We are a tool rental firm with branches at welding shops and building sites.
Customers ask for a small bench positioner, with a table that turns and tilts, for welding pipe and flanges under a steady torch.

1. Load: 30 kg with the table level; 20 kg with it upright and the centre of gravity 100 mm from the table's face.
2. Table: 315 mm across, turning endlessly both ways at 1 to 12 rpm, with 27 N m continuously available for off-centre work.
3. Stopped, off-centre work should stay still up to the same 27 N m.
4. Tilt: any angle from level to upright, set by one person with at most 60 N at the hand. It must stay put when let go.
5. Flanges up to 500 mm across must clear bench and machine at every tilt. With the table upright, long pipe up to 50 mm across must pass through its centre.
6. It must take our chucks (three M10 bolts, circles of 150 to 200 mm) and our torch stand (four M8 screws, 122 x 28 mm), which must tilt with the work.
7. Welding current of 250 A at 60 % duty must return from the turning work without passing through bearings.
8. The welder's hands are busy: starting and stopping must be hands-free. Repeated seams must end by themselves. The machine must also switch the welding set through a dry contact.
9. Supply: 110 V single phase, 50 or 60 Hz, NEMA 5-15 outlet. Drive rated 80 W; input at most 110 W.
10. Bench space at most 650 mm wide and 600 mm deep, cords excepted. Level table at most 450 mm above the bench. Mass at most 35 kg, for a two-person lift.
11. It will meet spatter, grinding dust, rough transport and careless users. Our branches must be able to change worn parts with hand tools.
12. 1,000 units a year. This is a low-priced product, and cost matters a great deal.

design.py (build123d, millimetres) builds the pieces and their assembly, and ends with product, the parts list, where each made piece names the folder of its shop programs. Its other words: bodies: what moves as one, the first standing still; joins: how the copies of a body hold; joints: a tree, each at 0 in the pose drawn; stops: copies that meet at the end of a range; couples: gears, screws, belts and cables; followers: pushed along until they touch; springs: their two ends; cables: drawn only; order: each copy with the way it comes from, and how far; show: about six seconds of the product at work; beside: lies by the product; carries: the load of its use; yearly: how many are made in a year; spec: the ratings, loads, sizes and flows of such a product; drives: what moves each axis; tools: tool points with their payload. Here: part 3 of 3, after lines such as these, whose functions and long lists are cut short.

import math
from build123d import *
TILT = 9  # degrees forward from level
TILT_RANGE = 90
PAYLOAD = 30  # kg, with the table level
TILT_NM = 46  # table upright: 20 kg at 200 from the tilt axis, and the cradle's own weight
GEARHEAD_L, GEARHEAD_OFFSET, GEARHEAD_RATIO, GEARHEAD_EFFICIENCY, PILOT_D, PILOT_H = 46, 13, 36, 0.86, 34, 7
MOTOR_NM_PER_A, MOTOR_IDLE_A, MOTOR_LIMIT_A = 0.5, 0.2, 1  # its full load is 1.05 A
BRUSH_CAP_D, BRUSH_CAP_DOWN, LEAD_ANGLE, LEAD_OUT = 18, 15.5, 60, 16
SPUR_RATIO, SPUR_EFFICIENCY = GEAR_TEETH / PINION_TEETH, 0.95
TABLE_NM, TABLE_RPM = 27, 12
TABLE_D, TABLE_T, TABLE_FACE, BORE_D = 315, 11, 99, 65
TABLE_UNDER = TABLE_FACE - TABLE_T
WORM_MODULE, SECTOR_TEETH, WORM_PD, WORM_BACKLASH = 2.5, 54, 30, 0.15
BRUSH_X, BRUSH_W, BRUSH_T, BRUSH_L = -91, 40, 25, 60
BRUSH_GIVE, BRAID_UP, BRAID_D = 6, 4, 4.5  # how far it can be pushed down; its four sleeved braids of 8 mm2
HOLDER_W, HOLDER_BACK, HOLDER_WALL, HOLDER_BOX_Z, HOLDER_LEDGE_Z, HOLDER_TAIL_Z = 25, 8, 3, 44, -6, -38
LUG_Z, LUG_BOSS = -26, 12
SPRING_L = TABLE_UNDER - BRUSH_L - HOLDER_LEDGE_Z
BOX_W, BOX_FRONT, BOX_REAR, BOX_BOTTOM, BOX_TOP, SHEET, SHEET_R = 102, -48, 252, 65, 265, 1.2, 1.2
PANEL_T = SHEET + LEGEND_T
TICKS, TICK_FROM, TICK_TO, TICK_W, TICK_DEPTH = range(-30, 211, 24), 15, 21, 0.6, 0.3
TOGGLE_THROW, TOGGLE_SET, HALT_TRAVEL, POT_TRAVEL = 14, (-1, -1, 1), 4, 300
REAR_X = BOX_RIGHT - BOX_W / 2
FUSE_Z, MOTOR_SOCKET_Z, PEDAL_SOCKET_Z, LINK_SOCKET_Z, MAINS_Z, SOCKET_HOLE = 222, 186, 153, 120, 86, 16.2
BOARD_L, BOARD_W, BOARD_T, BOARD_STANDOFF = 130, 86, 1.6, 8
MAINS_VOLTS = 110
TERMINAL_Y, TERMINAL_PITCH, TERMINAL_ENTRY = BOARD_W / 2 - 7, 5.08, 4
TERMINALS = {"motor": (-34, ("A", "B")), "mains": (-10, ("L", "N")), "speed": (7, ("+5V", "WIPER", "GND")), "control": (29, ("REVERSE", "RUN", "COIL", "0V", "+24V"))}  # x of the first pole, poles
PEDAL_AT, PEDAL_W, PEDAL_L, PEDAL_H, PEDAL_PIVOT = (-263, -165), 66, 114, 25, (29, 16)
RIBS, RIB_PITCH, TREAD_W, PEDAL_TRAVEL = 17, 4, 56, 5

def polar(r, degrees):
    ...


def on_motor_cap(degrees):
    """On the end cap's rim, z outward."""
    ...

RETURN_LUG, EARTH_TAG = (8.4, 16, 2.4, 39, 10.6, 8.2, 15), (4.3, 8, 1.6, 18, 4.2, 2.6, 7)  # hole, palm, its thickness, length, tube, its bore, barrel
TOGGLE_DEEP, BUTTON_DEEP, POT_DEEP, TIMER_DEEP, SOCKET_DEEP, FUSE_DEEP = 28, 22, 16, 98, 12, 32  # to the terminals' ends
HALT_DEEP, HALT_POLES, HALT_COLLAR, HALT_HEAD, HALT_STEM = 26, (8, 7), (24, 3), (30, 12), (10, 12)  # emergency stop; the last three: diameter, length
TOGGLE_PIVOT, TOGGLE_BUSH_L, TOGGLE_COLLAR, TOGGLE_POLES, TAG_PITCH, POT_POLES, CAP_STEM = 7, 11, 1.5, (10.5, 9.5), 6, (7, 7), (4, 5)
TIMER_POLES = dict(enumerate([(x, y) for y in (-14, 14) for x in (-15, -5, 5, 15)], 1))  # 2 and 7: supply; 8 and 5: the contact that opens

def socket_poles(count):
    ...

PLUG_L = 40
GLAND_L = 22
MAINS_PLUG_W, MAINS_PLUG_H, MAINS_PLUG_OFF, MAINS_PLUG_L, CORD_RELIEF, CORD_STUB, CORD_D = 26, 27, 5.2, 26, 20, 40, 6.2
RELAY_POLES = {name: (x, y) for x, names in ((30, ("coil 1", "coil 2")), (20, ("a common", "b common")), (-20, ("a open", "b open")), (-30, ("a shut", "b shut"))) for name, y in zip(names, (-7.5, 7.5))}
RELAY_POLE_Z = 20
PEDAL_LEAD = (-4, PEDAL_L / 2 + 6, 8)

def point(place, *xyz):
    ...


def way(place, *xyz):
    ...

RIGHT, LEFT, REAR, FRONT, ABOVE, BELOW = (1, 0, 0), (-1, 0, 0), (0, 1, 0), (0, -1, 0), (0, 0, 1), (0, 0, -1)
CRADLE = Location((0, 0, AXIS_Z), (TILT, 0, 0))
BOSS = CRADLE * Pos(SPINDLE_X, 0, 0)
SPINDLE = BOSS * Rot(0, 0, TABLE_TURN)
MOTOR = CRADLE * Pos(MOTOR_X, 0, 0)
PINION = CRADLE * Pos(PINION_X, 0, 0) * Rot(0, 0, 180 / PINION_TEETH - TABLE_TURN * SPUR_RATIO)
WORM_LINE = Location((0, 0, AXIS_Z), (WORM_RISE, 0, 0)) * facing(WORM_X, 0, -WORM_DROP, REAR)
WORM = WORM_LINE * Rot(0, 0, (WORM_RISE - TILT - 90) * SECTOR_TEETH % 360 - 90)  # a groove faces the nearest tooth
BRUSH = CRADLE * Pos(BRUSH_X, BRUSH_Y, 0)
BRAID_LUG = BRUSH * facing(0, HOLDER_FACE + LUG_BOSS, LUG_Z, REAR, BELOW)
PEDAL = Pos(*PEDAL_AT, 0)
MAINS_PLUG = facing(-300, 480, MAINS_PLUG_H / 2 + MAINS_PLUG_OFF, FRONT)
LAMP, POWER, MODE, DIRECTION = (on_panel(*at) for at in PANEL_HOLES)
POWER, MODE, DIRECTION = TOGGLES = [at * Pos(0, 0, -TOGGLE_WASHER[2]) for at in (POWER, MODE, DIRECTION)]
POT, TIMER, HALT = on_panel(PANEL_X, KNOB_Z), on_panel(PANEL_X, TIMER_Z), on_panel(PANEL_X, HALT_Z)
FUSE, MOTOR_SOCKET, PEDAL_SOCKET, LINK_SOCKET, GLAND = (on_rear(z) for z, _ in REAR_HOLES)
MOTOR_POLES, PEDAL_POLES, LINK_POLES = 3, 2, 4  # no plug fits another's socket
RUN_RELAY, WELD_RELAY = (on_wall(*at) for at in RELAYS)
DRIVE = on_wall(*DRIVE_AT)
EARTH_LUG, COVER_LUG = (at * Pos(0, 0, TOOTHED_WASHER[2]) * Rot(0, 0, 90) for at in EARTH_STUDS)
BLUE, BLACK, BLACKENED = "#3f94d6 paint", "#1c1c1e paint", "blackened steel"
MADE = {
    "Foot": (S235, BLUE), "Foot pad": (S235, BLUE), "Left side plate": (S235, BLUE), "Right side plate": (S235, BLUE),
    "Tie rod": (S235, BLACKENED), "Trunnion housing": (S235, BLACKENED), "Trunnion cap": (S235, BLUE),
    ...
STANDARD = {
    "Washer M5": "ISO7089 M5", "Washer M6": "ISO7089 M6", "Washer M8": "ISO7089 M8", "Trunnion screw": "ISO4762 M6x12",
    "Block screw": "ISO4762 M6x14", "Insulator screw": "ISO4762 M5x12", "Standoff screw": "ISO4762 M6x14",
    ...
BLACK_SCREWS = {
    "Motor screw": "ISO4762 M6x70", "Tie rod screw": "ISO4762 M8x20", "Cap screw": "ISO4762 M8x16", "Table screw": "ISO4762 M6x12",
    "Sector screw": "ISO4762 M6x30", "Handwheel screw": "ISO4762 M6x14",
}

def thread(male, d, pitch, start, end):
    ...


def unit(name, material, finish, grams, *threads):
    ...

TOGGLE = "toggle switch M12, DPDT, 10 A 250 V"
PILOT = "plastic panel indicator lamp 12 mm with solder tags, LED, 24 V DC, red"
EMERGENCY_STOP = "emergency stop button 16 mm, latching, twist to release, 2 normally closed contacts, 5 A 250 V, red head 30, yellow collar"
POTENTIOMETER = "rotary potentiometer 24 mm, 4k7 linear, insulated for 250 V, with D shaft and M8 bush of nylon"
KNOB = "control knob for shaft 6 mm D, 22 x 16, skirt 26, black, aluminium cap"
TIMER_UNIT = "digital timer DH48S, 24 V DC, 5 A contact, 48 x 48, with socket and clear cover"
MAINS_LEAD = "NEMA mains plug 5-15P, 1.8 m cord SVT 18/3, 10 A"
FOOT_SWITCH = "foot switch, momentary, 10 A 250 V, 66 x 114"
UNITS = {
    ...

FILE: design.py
    "Braid lug": unit("bare ring terminal 35 mm2, M8", "copper, tinned", "tin", 11.1),
    "Toothed washer": unit("toothed lock washer DIN 6798 A M4", "spring steel", "zinc steel", 0.1),
    "Earth lug": unit("bare ring terminal 2.5 mm2, M4", "copper, tinned", "tin", 1.2),
    "Toggle case": unit(TOGGLE, "thermoset plastic", "black plastic", 15),
    "Toggle bush": unit(TOGGLE, "brass", "chrome", 8, thread(True, 12, 1, 0, TOGGLE_BUSH_L)),
    "Toggle lever": unit(TOGGLE, "brass", "chrome", 5),
    "Toggle washer": unit(TOGGLE, "spring steel", "zinc steel", 0.4),  # toothed
    "Panel washer": unit("thin panel washer M12, 18 x 0.5, brass", "brass", "chrome", 0.6),
    "Socket washer": unit("thin toothed lock washer M16, 22 x 0.5", "spring steel", "zinc steel", 0.7),
    "Panel nut": unit("thin panel nut M12x1, hexagon 15", "brass", "chrome", 1.7, thread(False, 12, 1, 0, 2.5)),
    "Socket nut": unit("thin panel nut M16x1, hexagon 19, 2.5 thick, brass", "brass", "chrome", 2.4, thread(False, 16, 1, 0, 2.5)),
    "Gland nut": unit("thin panel nut M12x1.5, hexagon 15, 2.8 thick, brass", "brass", "chrome", 1.9, thread(False, 12, 1.5, 0, 2.8)),
    "Potentiometer nut": unit("thin panel nut M8x0.75, hexagon 10, 2 thick, brass", "brass", "chrome", 0.6, thread(False, 8, 0.75, 0, 2)),
    "Pilot lamp": unit(PILOT, "PA6", "black plastic", 4, thread(True, 12, 1, PANEL_T, 6 - BUTTON_DEEP)),
    "Pilot lamp lens": unit(PILOT, "PC", "#c01820 plastic", 0.5),
    "Emergency stop": unit(EMERGENCY_STOP, "PA6", "#e8c21a plastic", 12, thread(True, 16, 1, PANEL_T, 6 - HALT_DEEP)),
    "Emergency stop head": unit(EMERGENCY_STOP, "PA6", "#d8282c plastic", 8),
    "Potentiometer": unit(POTENTIOMETER, "PA6", "black plastic", 9, thread(True, 8, 0.75, 0, 6)),
    "Potentiometer shaft": unit(POTENTIOMETER, "PA6", "black plastic", 0.7),
    "Speed knob": unit(KNOB, "ABS", "black plastic", 7),
    "Speed knob cap": unit(KNOB, "aluminium", "aluminium", 0.3),
    "Timer": unit(TIMER_UNIT, "ABS", "#cfcab8 plastic", 150),
    "Timer display": unit(TIMER_UNIT, "PC", "#4a3a48 plastic", 1),
    "Timer cover": unit(TIMER_UNIT, "PC", "clear", 8),
    "Timer clip": unit("panel clip for 48 x 48 instruments", "acetal", "black plastic", 8),
    "Fuse holder": unit("panel fuse holder 5 x 20, with fuse T 3.15 A 250 V", "bakelite", "black plastic", 7, thread(True, 12, 1, SHEET, -12)),
    "Motor socket": unit("GX aviation connector, 16 mm panel socket, reversed, 3 female contacts, 200 V, 7 A", "zinc alloy", "chrome", 12, thread(True, 16, 1, 0, 11.5)),
    "Motor plug": unit("GX aviation plug GX16-3, reversed, 3 pins, 7 mm cable, 200 V, 7 A", "zinc alloy", "chrome", 23, thread(False, 16, 1, 4.5, 11.5)),
    "Signal socket": unit("GX aviation connector, 16 mm panel socket, reversed, 2 female contacts, 125 V, 7 A", "zinc alloy", "chrome", 12, thread(True, 16, 1, 0, 11.5)),
    "Signal plug": unit("GX aviation plug GX16-2, reversed, 2 pins, 7 mm cable, 200 V, 7 A", "zinc alloy", "chrome", 23, thread(False, 16, 1, 4.5, 11.5)),
    "Link socket": unit("GX aviation connector, 16 mm panel socket, reversed, 4 female contacts, 125 V, 5 A", "zinc alloy", "chrome", 12, thread(True, 16, 1, 0, 11.5)),
    "Link plug": unit("GX aviation plug GX16-4, reversed, 4 pins, 7 mm cable, 200 V, 5 A", "zinc alloy", "chrome", 23, thread(False, 16, 1, 4.5, 11.5)),
    "Mains gland": {"bought": "GLAND M12", "finish": "black plastic"},
    "Mains plug": unit(MAINS_LEAD, "PVC", "black plastic", 20),
    "Mains contacts": unit(MAINS_LEAD, "brass", "brass", 7),
    "Relay socket": unit("relay socket PYF08A, 8 screw terminals, 7 A 250 V", "PBT", "black plastic", 32),
    "Relay": unit("plug-in relay MY2N-D2, coil 24 V DC with diode, 2 changeover contacts 5 A", "PC", "clear", 35),
    "Pedal base": unit(FOOT_SWITCH, "ABS", "#26262c plastic", 80),
    "Pedal treadle": unit(FOOT_SWITCH, "ABS", "#2e2e36 plastic", 25),
    "Pedal tread": unit(FOOT_SWITCH, "rubber", "#3c3c40 plastic", 6),
}
PIECES = {name: {"folder": name.lower().replace(" ", "_"), "material": material, "finish": finish} for name, (material, finish) in MADE.items()}
PIECES |= {name: {"bought": size, "finish": "zinc steel"} for name, size in STANDARD.items()} | {name: {"bought": size, "finish": BLACKENED} for name, size in BLACK_SCREWS.items()} | UNITS


def copies(*names):
    """Copies by name: "Foot" is Foot-1, ("Foot", 2) is Foot-1 and Foot-2."""
    return [f"{name}-{k + 1}" for item in names for name, count in [item if isinstance(item, tuple) else (item, 1)] for k in range(count)]


def numbered(name, first, last):
    return copies((name, last))[first - 1:]


def put(names, source=None, travel=None, **more):
    """A step of the order: the copies, and the way that they come from."""
    return {"put": names.split(", ") if isinstance(names, str) else names, **({"from": source, "travel": travel} if source else {}), **more}


def group(name, *steps):
    return {"group": name, "steps": steps}


BODIES = {
    "frame": copies(("Foot", 2)),
    "cradle": copies(
        "Cradle channel", "Left end plate", "Right end plate", "Left trunnion", "Right trunnion", ("Trunnion cap", 2), ("Cap screw", 2),
        "Cradle cover", ("Cover post", 4), ("Cover screw", 4), "Spindle housing", ("Housing screw", 4), ("Bearing outer ring", 2),
        "Gearhead", "Motor shell", "Motor end cap", ("Motor brush cap", 2), "Motor gland", ("Washer M5", 3), ("Motor screw", 4), ("Motor nut", 4),
        "Gear guard", "Guard lid", "Left guard tab", "Right guard tab", "Guard screw", "Worm sector", ("Sector screw", 3), "Stop pin",
        "Brush insulator", ("Insulator screw", 2), "Brush holder", ("Holder screw", 2), "Brush spring", "Braid lug", "Return terminal screw") + ["Washer M8-5"] + numbered("Washer M6", 20, 23),
    "table": copies("Table", ("Table screw", 4), "Spindle", ("Bearing inner ring", 2), "Gear key", "Spur gear", ("Spindle spacer", 2), "Bearing sleeve", "Circlip"),
    "pinion": copies("Gearhead shaft", "Pinion key", "Pinion", "Pinion set screw"),
    "worm": copies("Worm shaft", "Handwheel key", "Handwheel", "Handwheel washer", "Handwheel screw"),
    "brush": copies("Brush"),
    "knob": copies("Potentiometer shaft", "Speed knob", "Speed knob cap"),
    "treadle": copies("Pedal treadle", "Pedal tread"),
    "power lever": ["Toggle lever-1"], "mode lever": ["Toggle lever-2"], "direction lever": ["Toggle lever-3"],
    "stop head": copies("Emergency stop head"),
}
JOINS = [
    # MIG fillets, before painting
    *[[f"Foot pad-{k + 1}", f"Foot-{k // 2 + 1}", "weld"] for k in range(4)],
    ["Left side plate-1", "Foot-1", "weld"], ["Right side plate-1", "Foot-2", "weld"], ["Guard lid-1", "Gear guard-1", "weld"],
    *[pair for side in ("Left", "Right") for pair in ([f"{side} trunnion-1", f"{side} end plate-1", "weld"], [f"{side} end plate-1", "Cradle channel-1", "weld"], [f"{side} guard tab-1", "Gear guard-1", "weld"])],
    *[[f"{inner}-{k}", f"{outer}-{k}", "press"] for inner, outer in (("Trunnion bush", "Trunnion housing"), ("Worm bush", "Worm block"), ("Block dowel", "Worm block")) for k in (1, 2)],
    *[[ring, "Spindle-1", "press"] for ring in copies(("Bearing inner ring", 2))],
    ["Stop pin-1", "Worm sector-1", "press"], ["Speed knob-1", "Potentiometer shaft-1", "press"], ["Timer clip-1", "Timer-1", "clamp"],
    *[[clinched, "Drive tray-1", "press"] for clinched in copies(("Board standoff", 5), ("Lid nut", 4))],
    ["Pilot lamp lens-1", "Pilot lamp-1", "press"],
    *[[f"Relay-{k}", f"Relay socket-{k}", "press"] for k in (1, 2)],  # plugged into sprung contacts
]


def hinge(name, on, moves, place, axis=ABOVE, **more):
    return {"name": name, "type": "hinge", "on": on, "moves": moves, "at": point(place, 0, 0, 0), "axis": way(place, *axis), **more}


TILT_ENDS = [-TILT, TILT_RANGE - TILT]
JOINTS = [
    hinge("tilt", "frame", "cradle", CRADLE, RIGHT, range=TILT_ENDS, holds_by=["Worm shaft-1", "Worm sector-1"]),
    hinge("handwheel", "frame", "worm", WORM_LINE, range=[-SECTOR_TEETH * end for end in TILT_ENDS[::-1]]),
    hinge("rotation", "cradle", "table", BOSS),
    hinge("pinion", "cradle", "pinion", PINION),
    {"name": "brush", "type": "slide", "on": "cradle", "moves": "brush", "at": point(BRUSH, 0, 0, HOLDER_BOX_Z), "axis": way(BRUSH, *ABOVE), "range": [-BRUSH_GIVE, 0]},  # it also rises 9 as it wears
    hinge("speed", "frame", "knob", POT, range=[-90 - POT_TRAVEL / 2, -90 + POT_TRAVEL / 2], holds_by=["Potentiometer shaft-1", "Potentiometer-1"]),
    # the pedal springs back, and the emergency stop and the toggles snap over, by springs inside them
    {"name": "emergency stop", "type": "slide", "on": "frame", "moves": "stop head", "at": point(HALT, 0, 0, 0), "axis": REAR, "range": [0, HALT_TRAVEL],
     "holds_by": ["Emergency stop head-1", "Emergency stop-1"]},
    hinge("pedal", "frame", "treadle", PEDAL * Pos(0, *PEDAL_PIVOT), RIGHT, range=[0, PEDAL_TRAVEL], holds_by=["Pedal treadle-1", "Pedal base-1"]),
    *[hinge(name, "frame", f"{name} lever", at * Pos(0, 0, TOGGLE_PIVOT), RIGHT, range=sorted((0, -2 * s * TOGGLE_THROW)), holds_by=[f"Toggle lever-{k + 1}", f"Toggle bush-{k + 1}"])
      for k, (name, at, s) in enumerate(zip(("power", "mode", "direction"), TOGGLES, TOGGLE_SET))],
]

SPINDLE_UP, SPINDLE_DOWN, CRADLE_REAR, CRADLE_FRONT = (way(CRADLE, *w) for w in (ABOVE, BELOW, REAR, FRONT))
UNDER_FRONT, UNDER_REAR = ([way(CRADLE, 0, 0, -20), way(CRADLE, 0, y, 0)] for y in (-60, 60))
WORM_AFT, WORM_FORE, WORM_UNDER = way(WORM_LINE, *ABOVE), way(WORM_LINE, *BELOW), way(WORM_LINE, 0, 1, 0)


def side_frame(k, side, outward, inward):
    return [
        group(f"{side} housing", put(f"Trunnion housing-{k}"), put(f"Trunnion bush-{k}", inward, 25)),
        group(f"{side} frame", put(f"Foot-{k}"), put(f"Foot pad-{2 * k - 1}, Foot pad-{2 * k}", BELOW, 20), put(f"{side} side plate-1", ABOVE, 20),
              put(f"@{side} housing", outward, 30), put(numbered("Washer M6", 4 * k - 3, 4 * k), inward, 10), put(numbered("Trunnion screw", 4 * k - 3, 4 * k), inward, 20),
              *([put("Stop screw-1, Stop screw-2", inward, 20), put("Stop nut-1, Stop nut-2", outward, 15)] if side == "Right" else [])),
    ]


OUT_OF_BOX = [-BOX_W - 10, 0, 0]


def toggle_unit(k):
    """The lever stands aslant, so the switch, its washer and its nut follow it through."""
    tip = way(TOGGLES[k] * Rot(TOGGLE_SET[k] * TOGGLE_THROW, 0, 0), 0, 0, 25)
    return [put([f"Toggle {part}-{k + 1}" for part in ("case", "bush", "lever", "washer")], path=[[0, TOGGLE_BUSH_L + 0.5, 0], [-v for v in tip], [0, 30, 0], OUT_OF_BOX]),
            *[put(f"Panel {part}-{k + 1}", path=[[0, -TOGGLE_BUSH_L, 0], tip]) for part in ("washer", "nut")]]


def panel_unit(name, nut, *parts):
    """A unit that goes in from the front, and its nut from behind."""
    return [put(copies(name, *parts), FRONT, 30), put(nut, path=[[0, 45, 0], OUT_OF_BOX])]


ORDER = [
    # weldments and bench groups
    *side_frame(1, "Left", LEFT, RIGHT), *side_frame(2, "Right", RIGHT, LEFT),
    group("left end", put("Left end plate-1"), put("Left trunnion-1", LEFT, 15)),
    group("right end", put("Right end plate-1"), put("Right trunnion-1", RIGHT, 15)),
    group("guard", put("Gear guard-1"), put("Guard lid-1", SPINDLE_UP, 10), put("Left guard tab-1, Right guard tab-1", SPINDLE_DOWN, 10)),
    # each bearing is pressed on by its inner ring, with the spindle standing on its flange; the outer rings slide in the housing
    group("spindle cartridge", put("Spindle-1"), put("Gear key-1", way(SPINDLE, *RIGHT), 10), put("Spur gear-1", SPINDLE_DOWN, 80), put("Spindle spacer-2", SPINDLE_DOWN, 65),
          put("Bearing outer ring-1, Bearing inner ring-1", SPINDLE_DOWN, 60), put("Bearing sleeve-1", SPINDLE_DOWN, 50), put("Spindle housing-1", SPINDLE_DOWN, 60),
          put("Bearing outer ring-2, Bearing inner ring-2", SPINDLE_DOWN, 25), put("Spindle spacer-1", SPINDLE_DOWN, 12), put("Circlip-1", SPINDLE_DOWN, 10)),

    group("gearmotor", put(copies("Gearhead", "Gearhead shaft", "Motor shell", "Motor end cap", ("Motor brush cap", 2), "Motor gland")), put("Pinion key-1", way(PINION, *RIGHT), 10)),
    group("sector", put("Worm sector-1"), put("Stop pin-1", RIGHT, 15)),
    group("brush set", put("Brush holder-1"), put("Brush insulator-1", CRADLE_FRONT, 10), put("Holder screw-1, Holder screw-2", CRADLE_FRONT, 15),
          put("Braid lug-1", CRADLE_REAR, 10), put("Washer M8-5", CRADLE_REAR, 10), put("Return terminal screw-1", CRADLE_REAR, 20),
          put("Brush spring-1", SPINDLE_UP, 85), put("Brush-1", SPINDLE_UP, 55)),  # the brush comes in its holder, with its braids on
    group("front block", put("Worm block-1"), put("Worm bush-1", WORM_AFT, 20)),
    group("rear block", put("Worm block-2"), put("Worm bush-2", WORM_FORE, 20)),
    group("worm set", put("Worm shaft-1"), put("@front block", WORM_FORE, 25), put("@rear block", WORM_AFT, 130), put("Handwheel key-1", way(WORM, *RIGHT), 10)),
    # the cradle
    group(
        "cradle", put("Cradle channel-1"), put("@left end", LEFT, 15), put("@right end", RIGHT, 15),
        put("@spindle cartridge", SPINDLE_UP, 55), put(copies(("Housing screw", 4)), SPINDLE_DOWN, 15),
        put("@gearmotor", SPINDLE_DOWN, 90), put(numbered("Washer M6", 21, 23), SPINDLE_UP, 45), put(numbered("Motor screw", 2, 4), SPINDLE_UP, 75),
        put("Motor nut-2, Motor nut-3", path=UNDER_FRONT), put("Motor nut-4", path=UNDER_REAR),
        put("Pinion-1", SPINDLE_UP, 45), put("Pinion set screw-1", way(PINION, *LEFT), 12),
        put("@guard", SPINDLE_UP, 60), put("Washer M6-20, Washer M5-1", SPINDLE_UP, 45), put("Motor screw-1, Guard screw-1", SPINDLE_UP, 75), put("Motor nut-1", path=UNDER_REAR),
        put(copies(("Cover post", 4)), SPINDLE_DOWN, 60), put("Cradle cover-1", SPINDLE_DOWN, 125), put(copies(("Cover screw", 4)), SPINDLE_DOWN, 15),
        put("@sector", RIGHT, 60), put(copies(("Sector screw", 3)), RIGHT, 35),
        put("@brush set", CRADLE_REAR, 20), put("Washer M5-2, Washer M5-3", CRADLE_REAR, 10), put(copies(("Insulator screw", 2)), CRADLE_REAR, 20)),
    # the control box
    group("drive", put("Drive tray-1"), put(copies(("Board standoff", 5)), RIGHT, 12), put("Lid nut-1, Lid nut-2", FRONT, 10), put("Lid nut-3, Lid nut-4", REAR, 10),
          put("Drive board-1", LEFT, 45), put(copies(("Drive screw", 5)), LEFT, 10),
          put("Drive lid-1", LEFT, 20), put("Drive screw-6, Drive screw-7", REAR, 10), put("Drive screw-8, Drive screw-9", FRONT, 10)),
    group("earthed cover", put("Box cover-1"), put("Wall screw-8", LEFT, 15), put("Toothed washer-2", RIGHT, 12), put("Earth lug-2", RIGHT, 12), put("Wall nut-8", RIGHT, 12)),
    group(
        "box", put("Box body-1"), put("Washer M6-16, Washer M6-18, Penny washer-1", RIGHT, 10), put(copies(("Box standoff", 3)), RIGHT, 10),
        put("Washer M6-17, Washer M6-19, Penny washer-2", LEFT, 10), put(copies(("Box screw", 3)), LEFT, 15),
        put("Wall screw-1, Wall screw-2, Wall screw-7", RIGHT, 15), put(["@drive"], LEFT, 110), put(copies(("Relay socket", 2), "Toothed washer"), LEFT, 110), put("Earth lug-1", LEFT, 110),
        put("Wall nut-1, Wall nut-2, Wall nut-7", LEFT, 15), put(numbered("Wall screw", 3, 6), LEFT, 30), put(numbered("Wall nut", 3, 6), RIGHT, 15),
        put(copies(("Relay", 2)), LEFT, 50), put("Legend plate-1", FRONT, 10),
        *[step for k in (2, 1, 0) for step in toggle_unit(k)],
        *panel_unit("Pilot lamp", "Panel nut-4", "Pilot lamp lens"), *panel_unit("Emergency stop", "Socket nut-4", "Emergency stop head"),
        put("Potentiometer-1, Potentiometer shaft-1", path=[[0, 40, 0], OUT_OF_BOX]), put("Potentiometer nut-1", FRONT, 20), put("Speed knob-1, Speed knob cap-1", FRONT, 20),
        put(copies("Timer", "Timer display", "Timer cover"), FRONT, 105), put("Timer clip-1", path=[[0, TIMER_DEEP + 3, 0], OUT_OF_BOX]),
        put("Fuse holder-1, Mains gland-1", REAR, 40), put("Panel nut-5, Gland nut-1", path=[[0, -35, 0], OUT_OF_BOX]),
        put(copies("Motor socket", "Signal socket", "Link socket"), path=[[0, -28, 0], OUT_OF_BOX]), put(copies(("Socket washer", 3)), REAR, 15), put(copies(("Socket nut", 3)), REAR, 15),
        put("@earthed cover", LEFT, 110), put("Tapping screw-1, Tapping screw-2", ABOVE, 15), put(numbered("Tapping screw", 3, 6), LEFT, 15)),
    # the machine
    put("@Left frame"), put("Tie rod-1, Tie rod-2", RIGHT, 20), put("Washer M8-1, Washer M8-2", LEFT, 10), put("Tie rod screw-1, Tie rod screw-2", LEFT, 25),
    put("@box", LEFT, 30), put(numbered("Washer M6", 13, 15), RIGHT, 10), put(copies(("Standoff screw", 3)), RIGHT, 20),
    put("@cradle", RIGHT, 40), put("@Right frame", RIGHT, 40), put("Washer M8-3, Washer M8-4", RIGHT, 10), put("Tie rod screw-3, Tie rod screw-4", RIGHT, 25),
    put("Trunnion cap-1", LEFT, 10), put("Cap screw-1", LEFT, 20), put("Trunnion cap-2", RIGHT, 10), put("Cap screw-2", RIGHT, 20),
    put("@worm set", WORM_UNDER, 30), put(copies(("Block dowel", 2)), RIGHT, 15), put(numbered("Washer M6", 9, 12), RIGHT, 10), put(copies(("Block screw", 4)), RIGHT, 20),
    put("Handwheel-1", WORM_AFT, 30), put("Handwheel washer-1", WORM_AFT, 10), put("Handwheel screw-1", WORM_AFT, 20),
    put("Table-1", SPINDLE_UP, 20), put(copies(("Table screw", 4)), SPINDLE_UP, 20),
    put(copies("Motor plug", "Signal plug", "Link plug"), REAR, 20), put(copies("Pedal base", "Pedal treadle", "Pedal tread"), ABOVE, 30), put("Mains plug-1, Mains contacts-1", ABOVE, 30),
]


# ======== Wiring ========


def run(corners, radius):
    """Points and headings along straight legs that meet in round bends."""
    corners = [Vector(c) for c in corners]
    legs = [b - a for a, b in zip(corners, corners[1:])]
    marks = [(corners[0], legs[0])]
    for k, (before, after) in enumerate(zip(legs, legs[1:]), 1):
        room = min(before.length * (0.95 if k == 1 else 0.49), after.length * (0.95 if k == len(legs) - 1 else 0.49))
        back = min(max(radius * math.tan(math.radians(before.get_angle(after)) / 2), 1), room)
        marks += [(corners[k] - before.normalized() * back, before), (corners[k] + after.normalized() * back, after)]
    return [([round(v, 2) for v in at], [round(v, 3) for v in heading.normalized()]) for at, heading in marks + [(corners[-1], legs[-1])]]


def cable(d, finish, corners, radius, body="frame", moving=0):
    """moving: how many of its first corners ride on the cradle."""
    return {"d": d, "finish": finish, "through": [["cradle" if k < 2 * moving - 1 else body, *mark] for k, mark in enumerate(run(corners, radius))]}


def tag(place, x, y, deep, out=16):
    """A terminal at the back of a panel part, and the wire's way off it."""
    return [point(place, x, y, -deep), point(place, x, y, -deep - out)]


def toggle(place, pole, contact, out=16):
    """pole: -1 or 1; contact: 0 for the common one, 1 for the lower tag, which closes with the lever up."""
    return tag(place, pole * TOGGLE_POLES[0] / 2, -contact * TOGGLE_POLES[1], TOGGLE_DEEP, out)


def button(place, side):
    return tag(place, side * TAG_PITCH / 2, 0, BUTTON_DEEP, 24)


def halt(contact, end):
    """contact: -1 or 1; end: -1 for the lower tag, 1 for the upper one."""
    return tag(HALT, contact * HALT_POLES[0] / 2, end * HALT_POLES[1] / 2, HALT_DEEP)


def timer(k):
    return tag(TIMER, *TIMER_POLES[k], TIMER_DEEP, 14)


def over_timer(k):
    """For a wire that comes from the panel, and passes under the drive."""
    x, y = TIMER_POLES[k]
    return timer(k) + [point(TIMER, x, y + 24, -TIMER_DEEP + back) for back in (-14, 20)]


def socket(place, poles, k):
    return tag(place, *socket_poles(poles)[k], SOCKET_DEEP, 16)


def relay(place, pole):
    return [point(place, *RELAY_POLES[pole], z) for z in (RELAY_POLE_Z, 77)]


def drive(pole):
    x = next(first + poles.index(pole) * TERMINAL_PITCH for first, poles in TERMINALS.values() if pole in poles)
    z = BOARD_STANDOFF + BOARD_T + TERMINAL_ENTRY
    return [point(DRIVE, x, TERMINAL_Y + 4, z), point(DRIVE, x, TERMINAL_Y + 18, z), point(DRIVE, x, TERMINAL_Y + 18, 66)]


def core(k):
    return tag(GLAND, *polar(1.6, 90 + 120 * k), 8, 20)


def earth(out, lug=EARTH_LUG):
    end, middle = EARTH_TAG[3] - EARTH_TAG[1] / 2, EARTH_TAG[4] / 2
    return [point(lug, end, 0, middle), point(lug, end + 9, 0, middle), point(lug, end + 9, 0, out)]


def wire(k, colour, start, end):
    """A core of 0.75 mm2; a long one runs in the loom along the cover."""
    (x0, y0, z0), (x1, y1, z1) = start[-1], end[-1]
    x, z, step = LOOM[0] - WIRE_D * (k % 5), LOOM[1] + WIRE_D * (k // 5), math.copysign(14, y1 - y0)
    loom = [(x, y0 + step, z), (x, y1 - step, z)] if abs(y1 - y0) > 100 else []
    return cable(WIRE_D, f"{colour} plastic", start + loom + end[::-1], 5 * WIRE_D)


WIRE_D, LOOM = 1.8, (-304, 140)
WIRES = [  # black and white wires are at mains potential
    # cord, fuse, emergency stop, two-pole switch, earth
    ("black", core(0), tag(FUSE, 0, -TAG_PITCH / 2, FUSE_DEEP, 14)), ("black", tag(FUSE, 0, TAG_PITCH / 2, FUSE_DEEP, 14), halt(-1, -1)), ("black", halt(-1, 1), toggle(POWER, -1, 0)),
    ("white", core(1), halt(1, -1)), ("white", halt(1, 1), toggle(POWER, 1, 0)), ("green", core(2), earth(30)), ("green", earth(24), socket(MOTOR_SOCKET, MOTOR_POLES, 1)),
    ("green", earth(20) + [(-245, 205, 200), (-280, 200, 200)], earth(24, COVER_LUG)),  # with a loop, so that the cover can be laid aside
    # switched live and neutral go to the drive alone
    ("black", toggle(POWER, -1, 1), drive("L")), ("white", toggle(POWER, 1, 1), drive("N")),
    # its isolated 24 V feed the lamp, the timer and both coils
    ("red", drive("+24V"), button(LAMP, 1)), ("red", drive("+24V"), toggle(DIRECTION, -1, 0, 22)), ("red", toggle(DIRECTION, -1, 0), socket(PEDAL_SOCKET, PEDAL_POLES, 0)),
    ("grey", drive("0V"), button(LAMP, -1)), ("grey", drive("0V"), relay(RUN_RELAY, "coil 2")),
    ("grey", relay(RUN_RELAY, "coil 2"), relay(WELD_RELAY, "coil 2")), ("grey", relay(WELD_RELAY, "coil 2"), timer(2)),
    # foot mode: the pedal feeds the weld relay and the drive's run input; the drive passes that on to the run relay
    ("yellow", socket(PEDAL_SOCKET, PEDAL_POLES, 1), toggle(MODE, -1, 0)), ("yellow", toggle(MODE, -1, -1), relay(WELD_RELAY, "coil 1")),
    ("yellow", relay(WELD_RELAY, "coil 1"), drive("RUN")), ("yellow", drive("COIL"), relay(RUN_RELAY, "coil 1")),
    # timed mode: the pedal feeds the timer and its contact, and that feeds the same coil until it opens; the toggle's second pole keeps foot mode off the timer
    ("blue", toggle(MODE, -1, 1), over_timer(8)), ("blue", toggle(MODE, -1, 1, 22), over_timer(7)),
    ("blue", over_timer(5), toggle(MODE, 1, 1)), ("yellow", toggle(MODE, 1, 0), relay(WELD_RELAY, "coil 1")),
    # direction input, welder's dry contact and speed knob
    ("blue", toggle(DIRECTION, -1, 1), drive("REVERSE")),
    ("orange", relay(WELD_RELAY, "a common"), socket(LINK_SOCKET, LINK_POLES, 0)), ("orange", relay(WELD_RELAY, "a open"), socket(LINK_SOCKET, LINK_POLES, 3)),
    *[("black", tag(POT, (k - 1) * POT_POLES[0], POT_POLES[1], POT_DEEP), drive(pole)) for k, pole in enumerate(TERMINALS["speed"][1])],
    # the armature: the run relay joins both its leads to the drive, and at rest parts them from it and shorts them, as a brake
    ("black", drive("A"), relay(RUN_RELAY, "a open")), ("black", drive("B"), relay(RUN_RELAY, "b open")), ("black", relay(RUN_RELAY, "a shut"), relay(RUN_RELAY, "b shut")),
    ("black", relay(RUN_RELAY, "a common"), socket(MOTOR_SOCKET, MOTOR_POLES, 0)), ("black", relay(RUN_RELAY, "b common"), socket(MOTOR_SOCKET, MOTOR_POLES, 2)),
]
LEAD_D, MOTOR_GLAND = 5.5, MOTOR * on_motor_cap(LEAD_ANGLE)
FLOOR = LEAD_D / 2 + 0.3


def plugged(place, out):
    return [point(place, 0, 0, PLUG_L + out), point(place, 0, 0, PLUG_L - 5)]


def braid(side, row):
    """From the brush's flank round to the lug."""
    end, root, y = RETURN_LUG[3] - RETURN_LUG[1] / 2, TABLE_UNDER - BRUSH_L + BRAID_UP, row * (BRAID_D / 2 + 0.5)
    corners = [point(BRUSH, side * x, y + dy, z) for x, dy, z in ((BRUSH_W / 2, 0, root), (44, 2, root), (44, 14, -24), (42, 0, LUG_Z - end - 24))]
    return cable(BRAID_D, "black fabric", corners + [point(BRAID_LUG, end + x, side * 1.3, RETURN_LUG[4] / 2 + row * up) for x, up in ((24, BRAID_D / 2), (-2, 1.3))], 20, "cradle")


MOTOR_LEAD = [point(MOTOR_GLAND, 0, 0, z) for z in (LEAD_OUT - 4, LEAD_OUT + 25)] + [(-70, 93, 128), (-57, 93, 94), (-76, 130, 81), (-118, 148, 115), (-196, 200, 112), (-235, 365, 110), (REAR_X, 365, MOTOR_SOCKET_Z)]
PEDAL_CORD = [point(PEDAL, *PEDAL_LEAD), (-269, -84, 7)] + [(x, y, FLOOR) for x, y in ((-286, -55), (-320, -5), (-359, 43), (-394, 60), (-420, 44), (-446, 4), (-492, 30), (-462, 82), (-385, 128), (-350, 290))] + [(-330, 350, 40)]
MAINS_CORD = [point(MAINS_PLUG, 0, -MAINS_PLUG_OFF, MAINS_PLUG_L + CORD_RELIEF + CORD_STUB + z) for z in (0, 40)] + [point(GLAND, 0, 0, z) for z in (GLAND_L + 35, -8)]
LINK_TAIL = plugged(LINK_SOCKET, 35)[::-1] + [(-250, 365, FLOOR), (-215, 450, FLOOR)]

# Supply rails, all from the 110 V AC cord (10 A) through the 3.15 A fuse, the emergency stop and the two-pole power toggle:
#   155 V DC, 1 A: the drive board's rectifier; its H-bridge feeds the armature by the run relay and the motor lead, and drives and brakes both ways
#   12 V and 5 V DC, 17 mA, at mains potential: the drive board's gate drivers and controller, and the insulated speed knob
#   24 V DC, isolated, 0.15 A of 0.42: the drive board's module, for pilot lamp, timer, relay coils, mode and direction toggles and pedal cord
#   weld return, 300 A at 60 % duty: table, brush, braids, terminal screw; the insulator keeps it out of the bearings
# Pedal, timer, emergency stop and power toggle all stop it: the drive brakes, then the run relay cuts the armature off and shorts it. No holding brake, encoder, sensor or fan.
# The box is bare under the toothed washers of earth studs, toggles and sockets.
CABLES = [
    cable(LEAD_D, "black rubber", MOTOR_LEAD + [point(MOTOR_SOCKET, 0, 0, PLUG_L - 5)], 23, moving=6),
    cable(LEAD_D, "black rubber", PEDAL_CORD + plugged(PEDAL_SOCKET, 55), 25),
    cable(CORD_D, "black rubber", MAINS_CORD, 25), cable(LEAD_D, "black rubber", LINK_TAIL, 25), *[braid(side, row) for side in (-1, 1) for row in (-1, 1)],
    *[wire(k, *ends) for k, ends in enumerate(WIRES)],
]

PEAK_NM = (MOTOR_LIMIT_A - MOTOR_IDLE_A) * MOTOR_NM_PER_A * GEARHEAD_RATIO * GEARHEAD_EFFICIENCY * SPUR_RATIO * SPUR_EFFICIENCY
product = {
    "name": "Tilting rotary welding positioner, 30 kg",
    "yearly": 1000,
    "pieces": PIECES,
    "bodies": BODIES,
    "joins": JOINS,
    "joints": JOINTS,
    "stops": [{"joint": "tilt", "at": end, "between": ["Stop pin-1", f"Stop screw-{k + 1}"]} for k, end in enumerate(TILT_ENDS)],
    "couples": [
        {"follows": "tilt", "drive": "handwheel", "ratio": -1 / SECTOR_TEETH, "between": ["Worm sector-1", "Worm shaft-1"]},
        {"follows": "pinion", "drive": "rotation", "ratio": -SPUR_RATIO, "between": ["Pinion-1", "Spur gear-1"]},
    ],
    "followers": [{"joint": "brush", "between": ["Brush-1", "Table-1"], "toward": 1}],
    "springs": [{"copy": "Brush spring-1", "from": ["cradle", point(BRUSH, 0, 0, HOLDER_LEDGE_Z)], "to": ["brush", point(BRUSH, 0, 0, HOLDER_LEDGE_Z + SPRING_L)]}],
    # rated: at 0.76 A; peak: at the drive's current limit, for a second, with 12.4 N m on the gearhead
    "drives": [{"joint": "rotation", "by": ["Gearhead-1", "Gearhead shaft-1"], "rated": TABLE_NM, "peak": int(PEAK_NM), "speed": 6 * TABLE_RPM}],
    "tools": [{"on": "Table-1", "at": point(BOSS, 0, 0, TABLE_FACE), "payload_kg": PAYLOAD}],
    "carries": [{"on": ["Table-1"], "newtons": round(9.81 * PAYLOAD)}],
    "cables": CABLES,
    "beside": copies("Pedal base", "Pedal treadle", "Pedal tread", "Mains plug", "Mains contacts"),
    "order": ORDER,
    "show": [
        {"move": {"handwheel": -SECTOR_TEETH * 36, "mode": 2 * TOGGLE_THROW, "speed": TICKS[0] - 180}, "seconds": 1.5},
        {"move": {"pedal": PEDAL_TRAVEL}, "seconds": 0.2},
        {"move": {"rotation": 180}, "seconds": 2.4, "steady": True},
        {"move": {"handwheel": -SECTOR_TEETH * TILT_ENDS[1], "rotation": 270}, "seconds": 1.5},
        {"move": {"rotation": 360}, "seconds": 1.2, "steady": True},
        {"move": {"pedal": 0, "handwheel": 0, "mode": 0, "speed": 0}, "seconds": 1.5},
    ],
    "spec": {
        "grams": 28000,
        "volts": MAINS_VOLTS, "watts": 110,
        "loads": [{"joint": "tilt", "newton_metres": TILT_NM}, {"joint": "rotation", "newton_metres": TABLE_NM}],
        "work": [{"drive": "handwheel", "by": "hand", "out": "tilt", "travel": TILT_RANGE, "newtons": 1000 * TILT_NM}],
    },
}
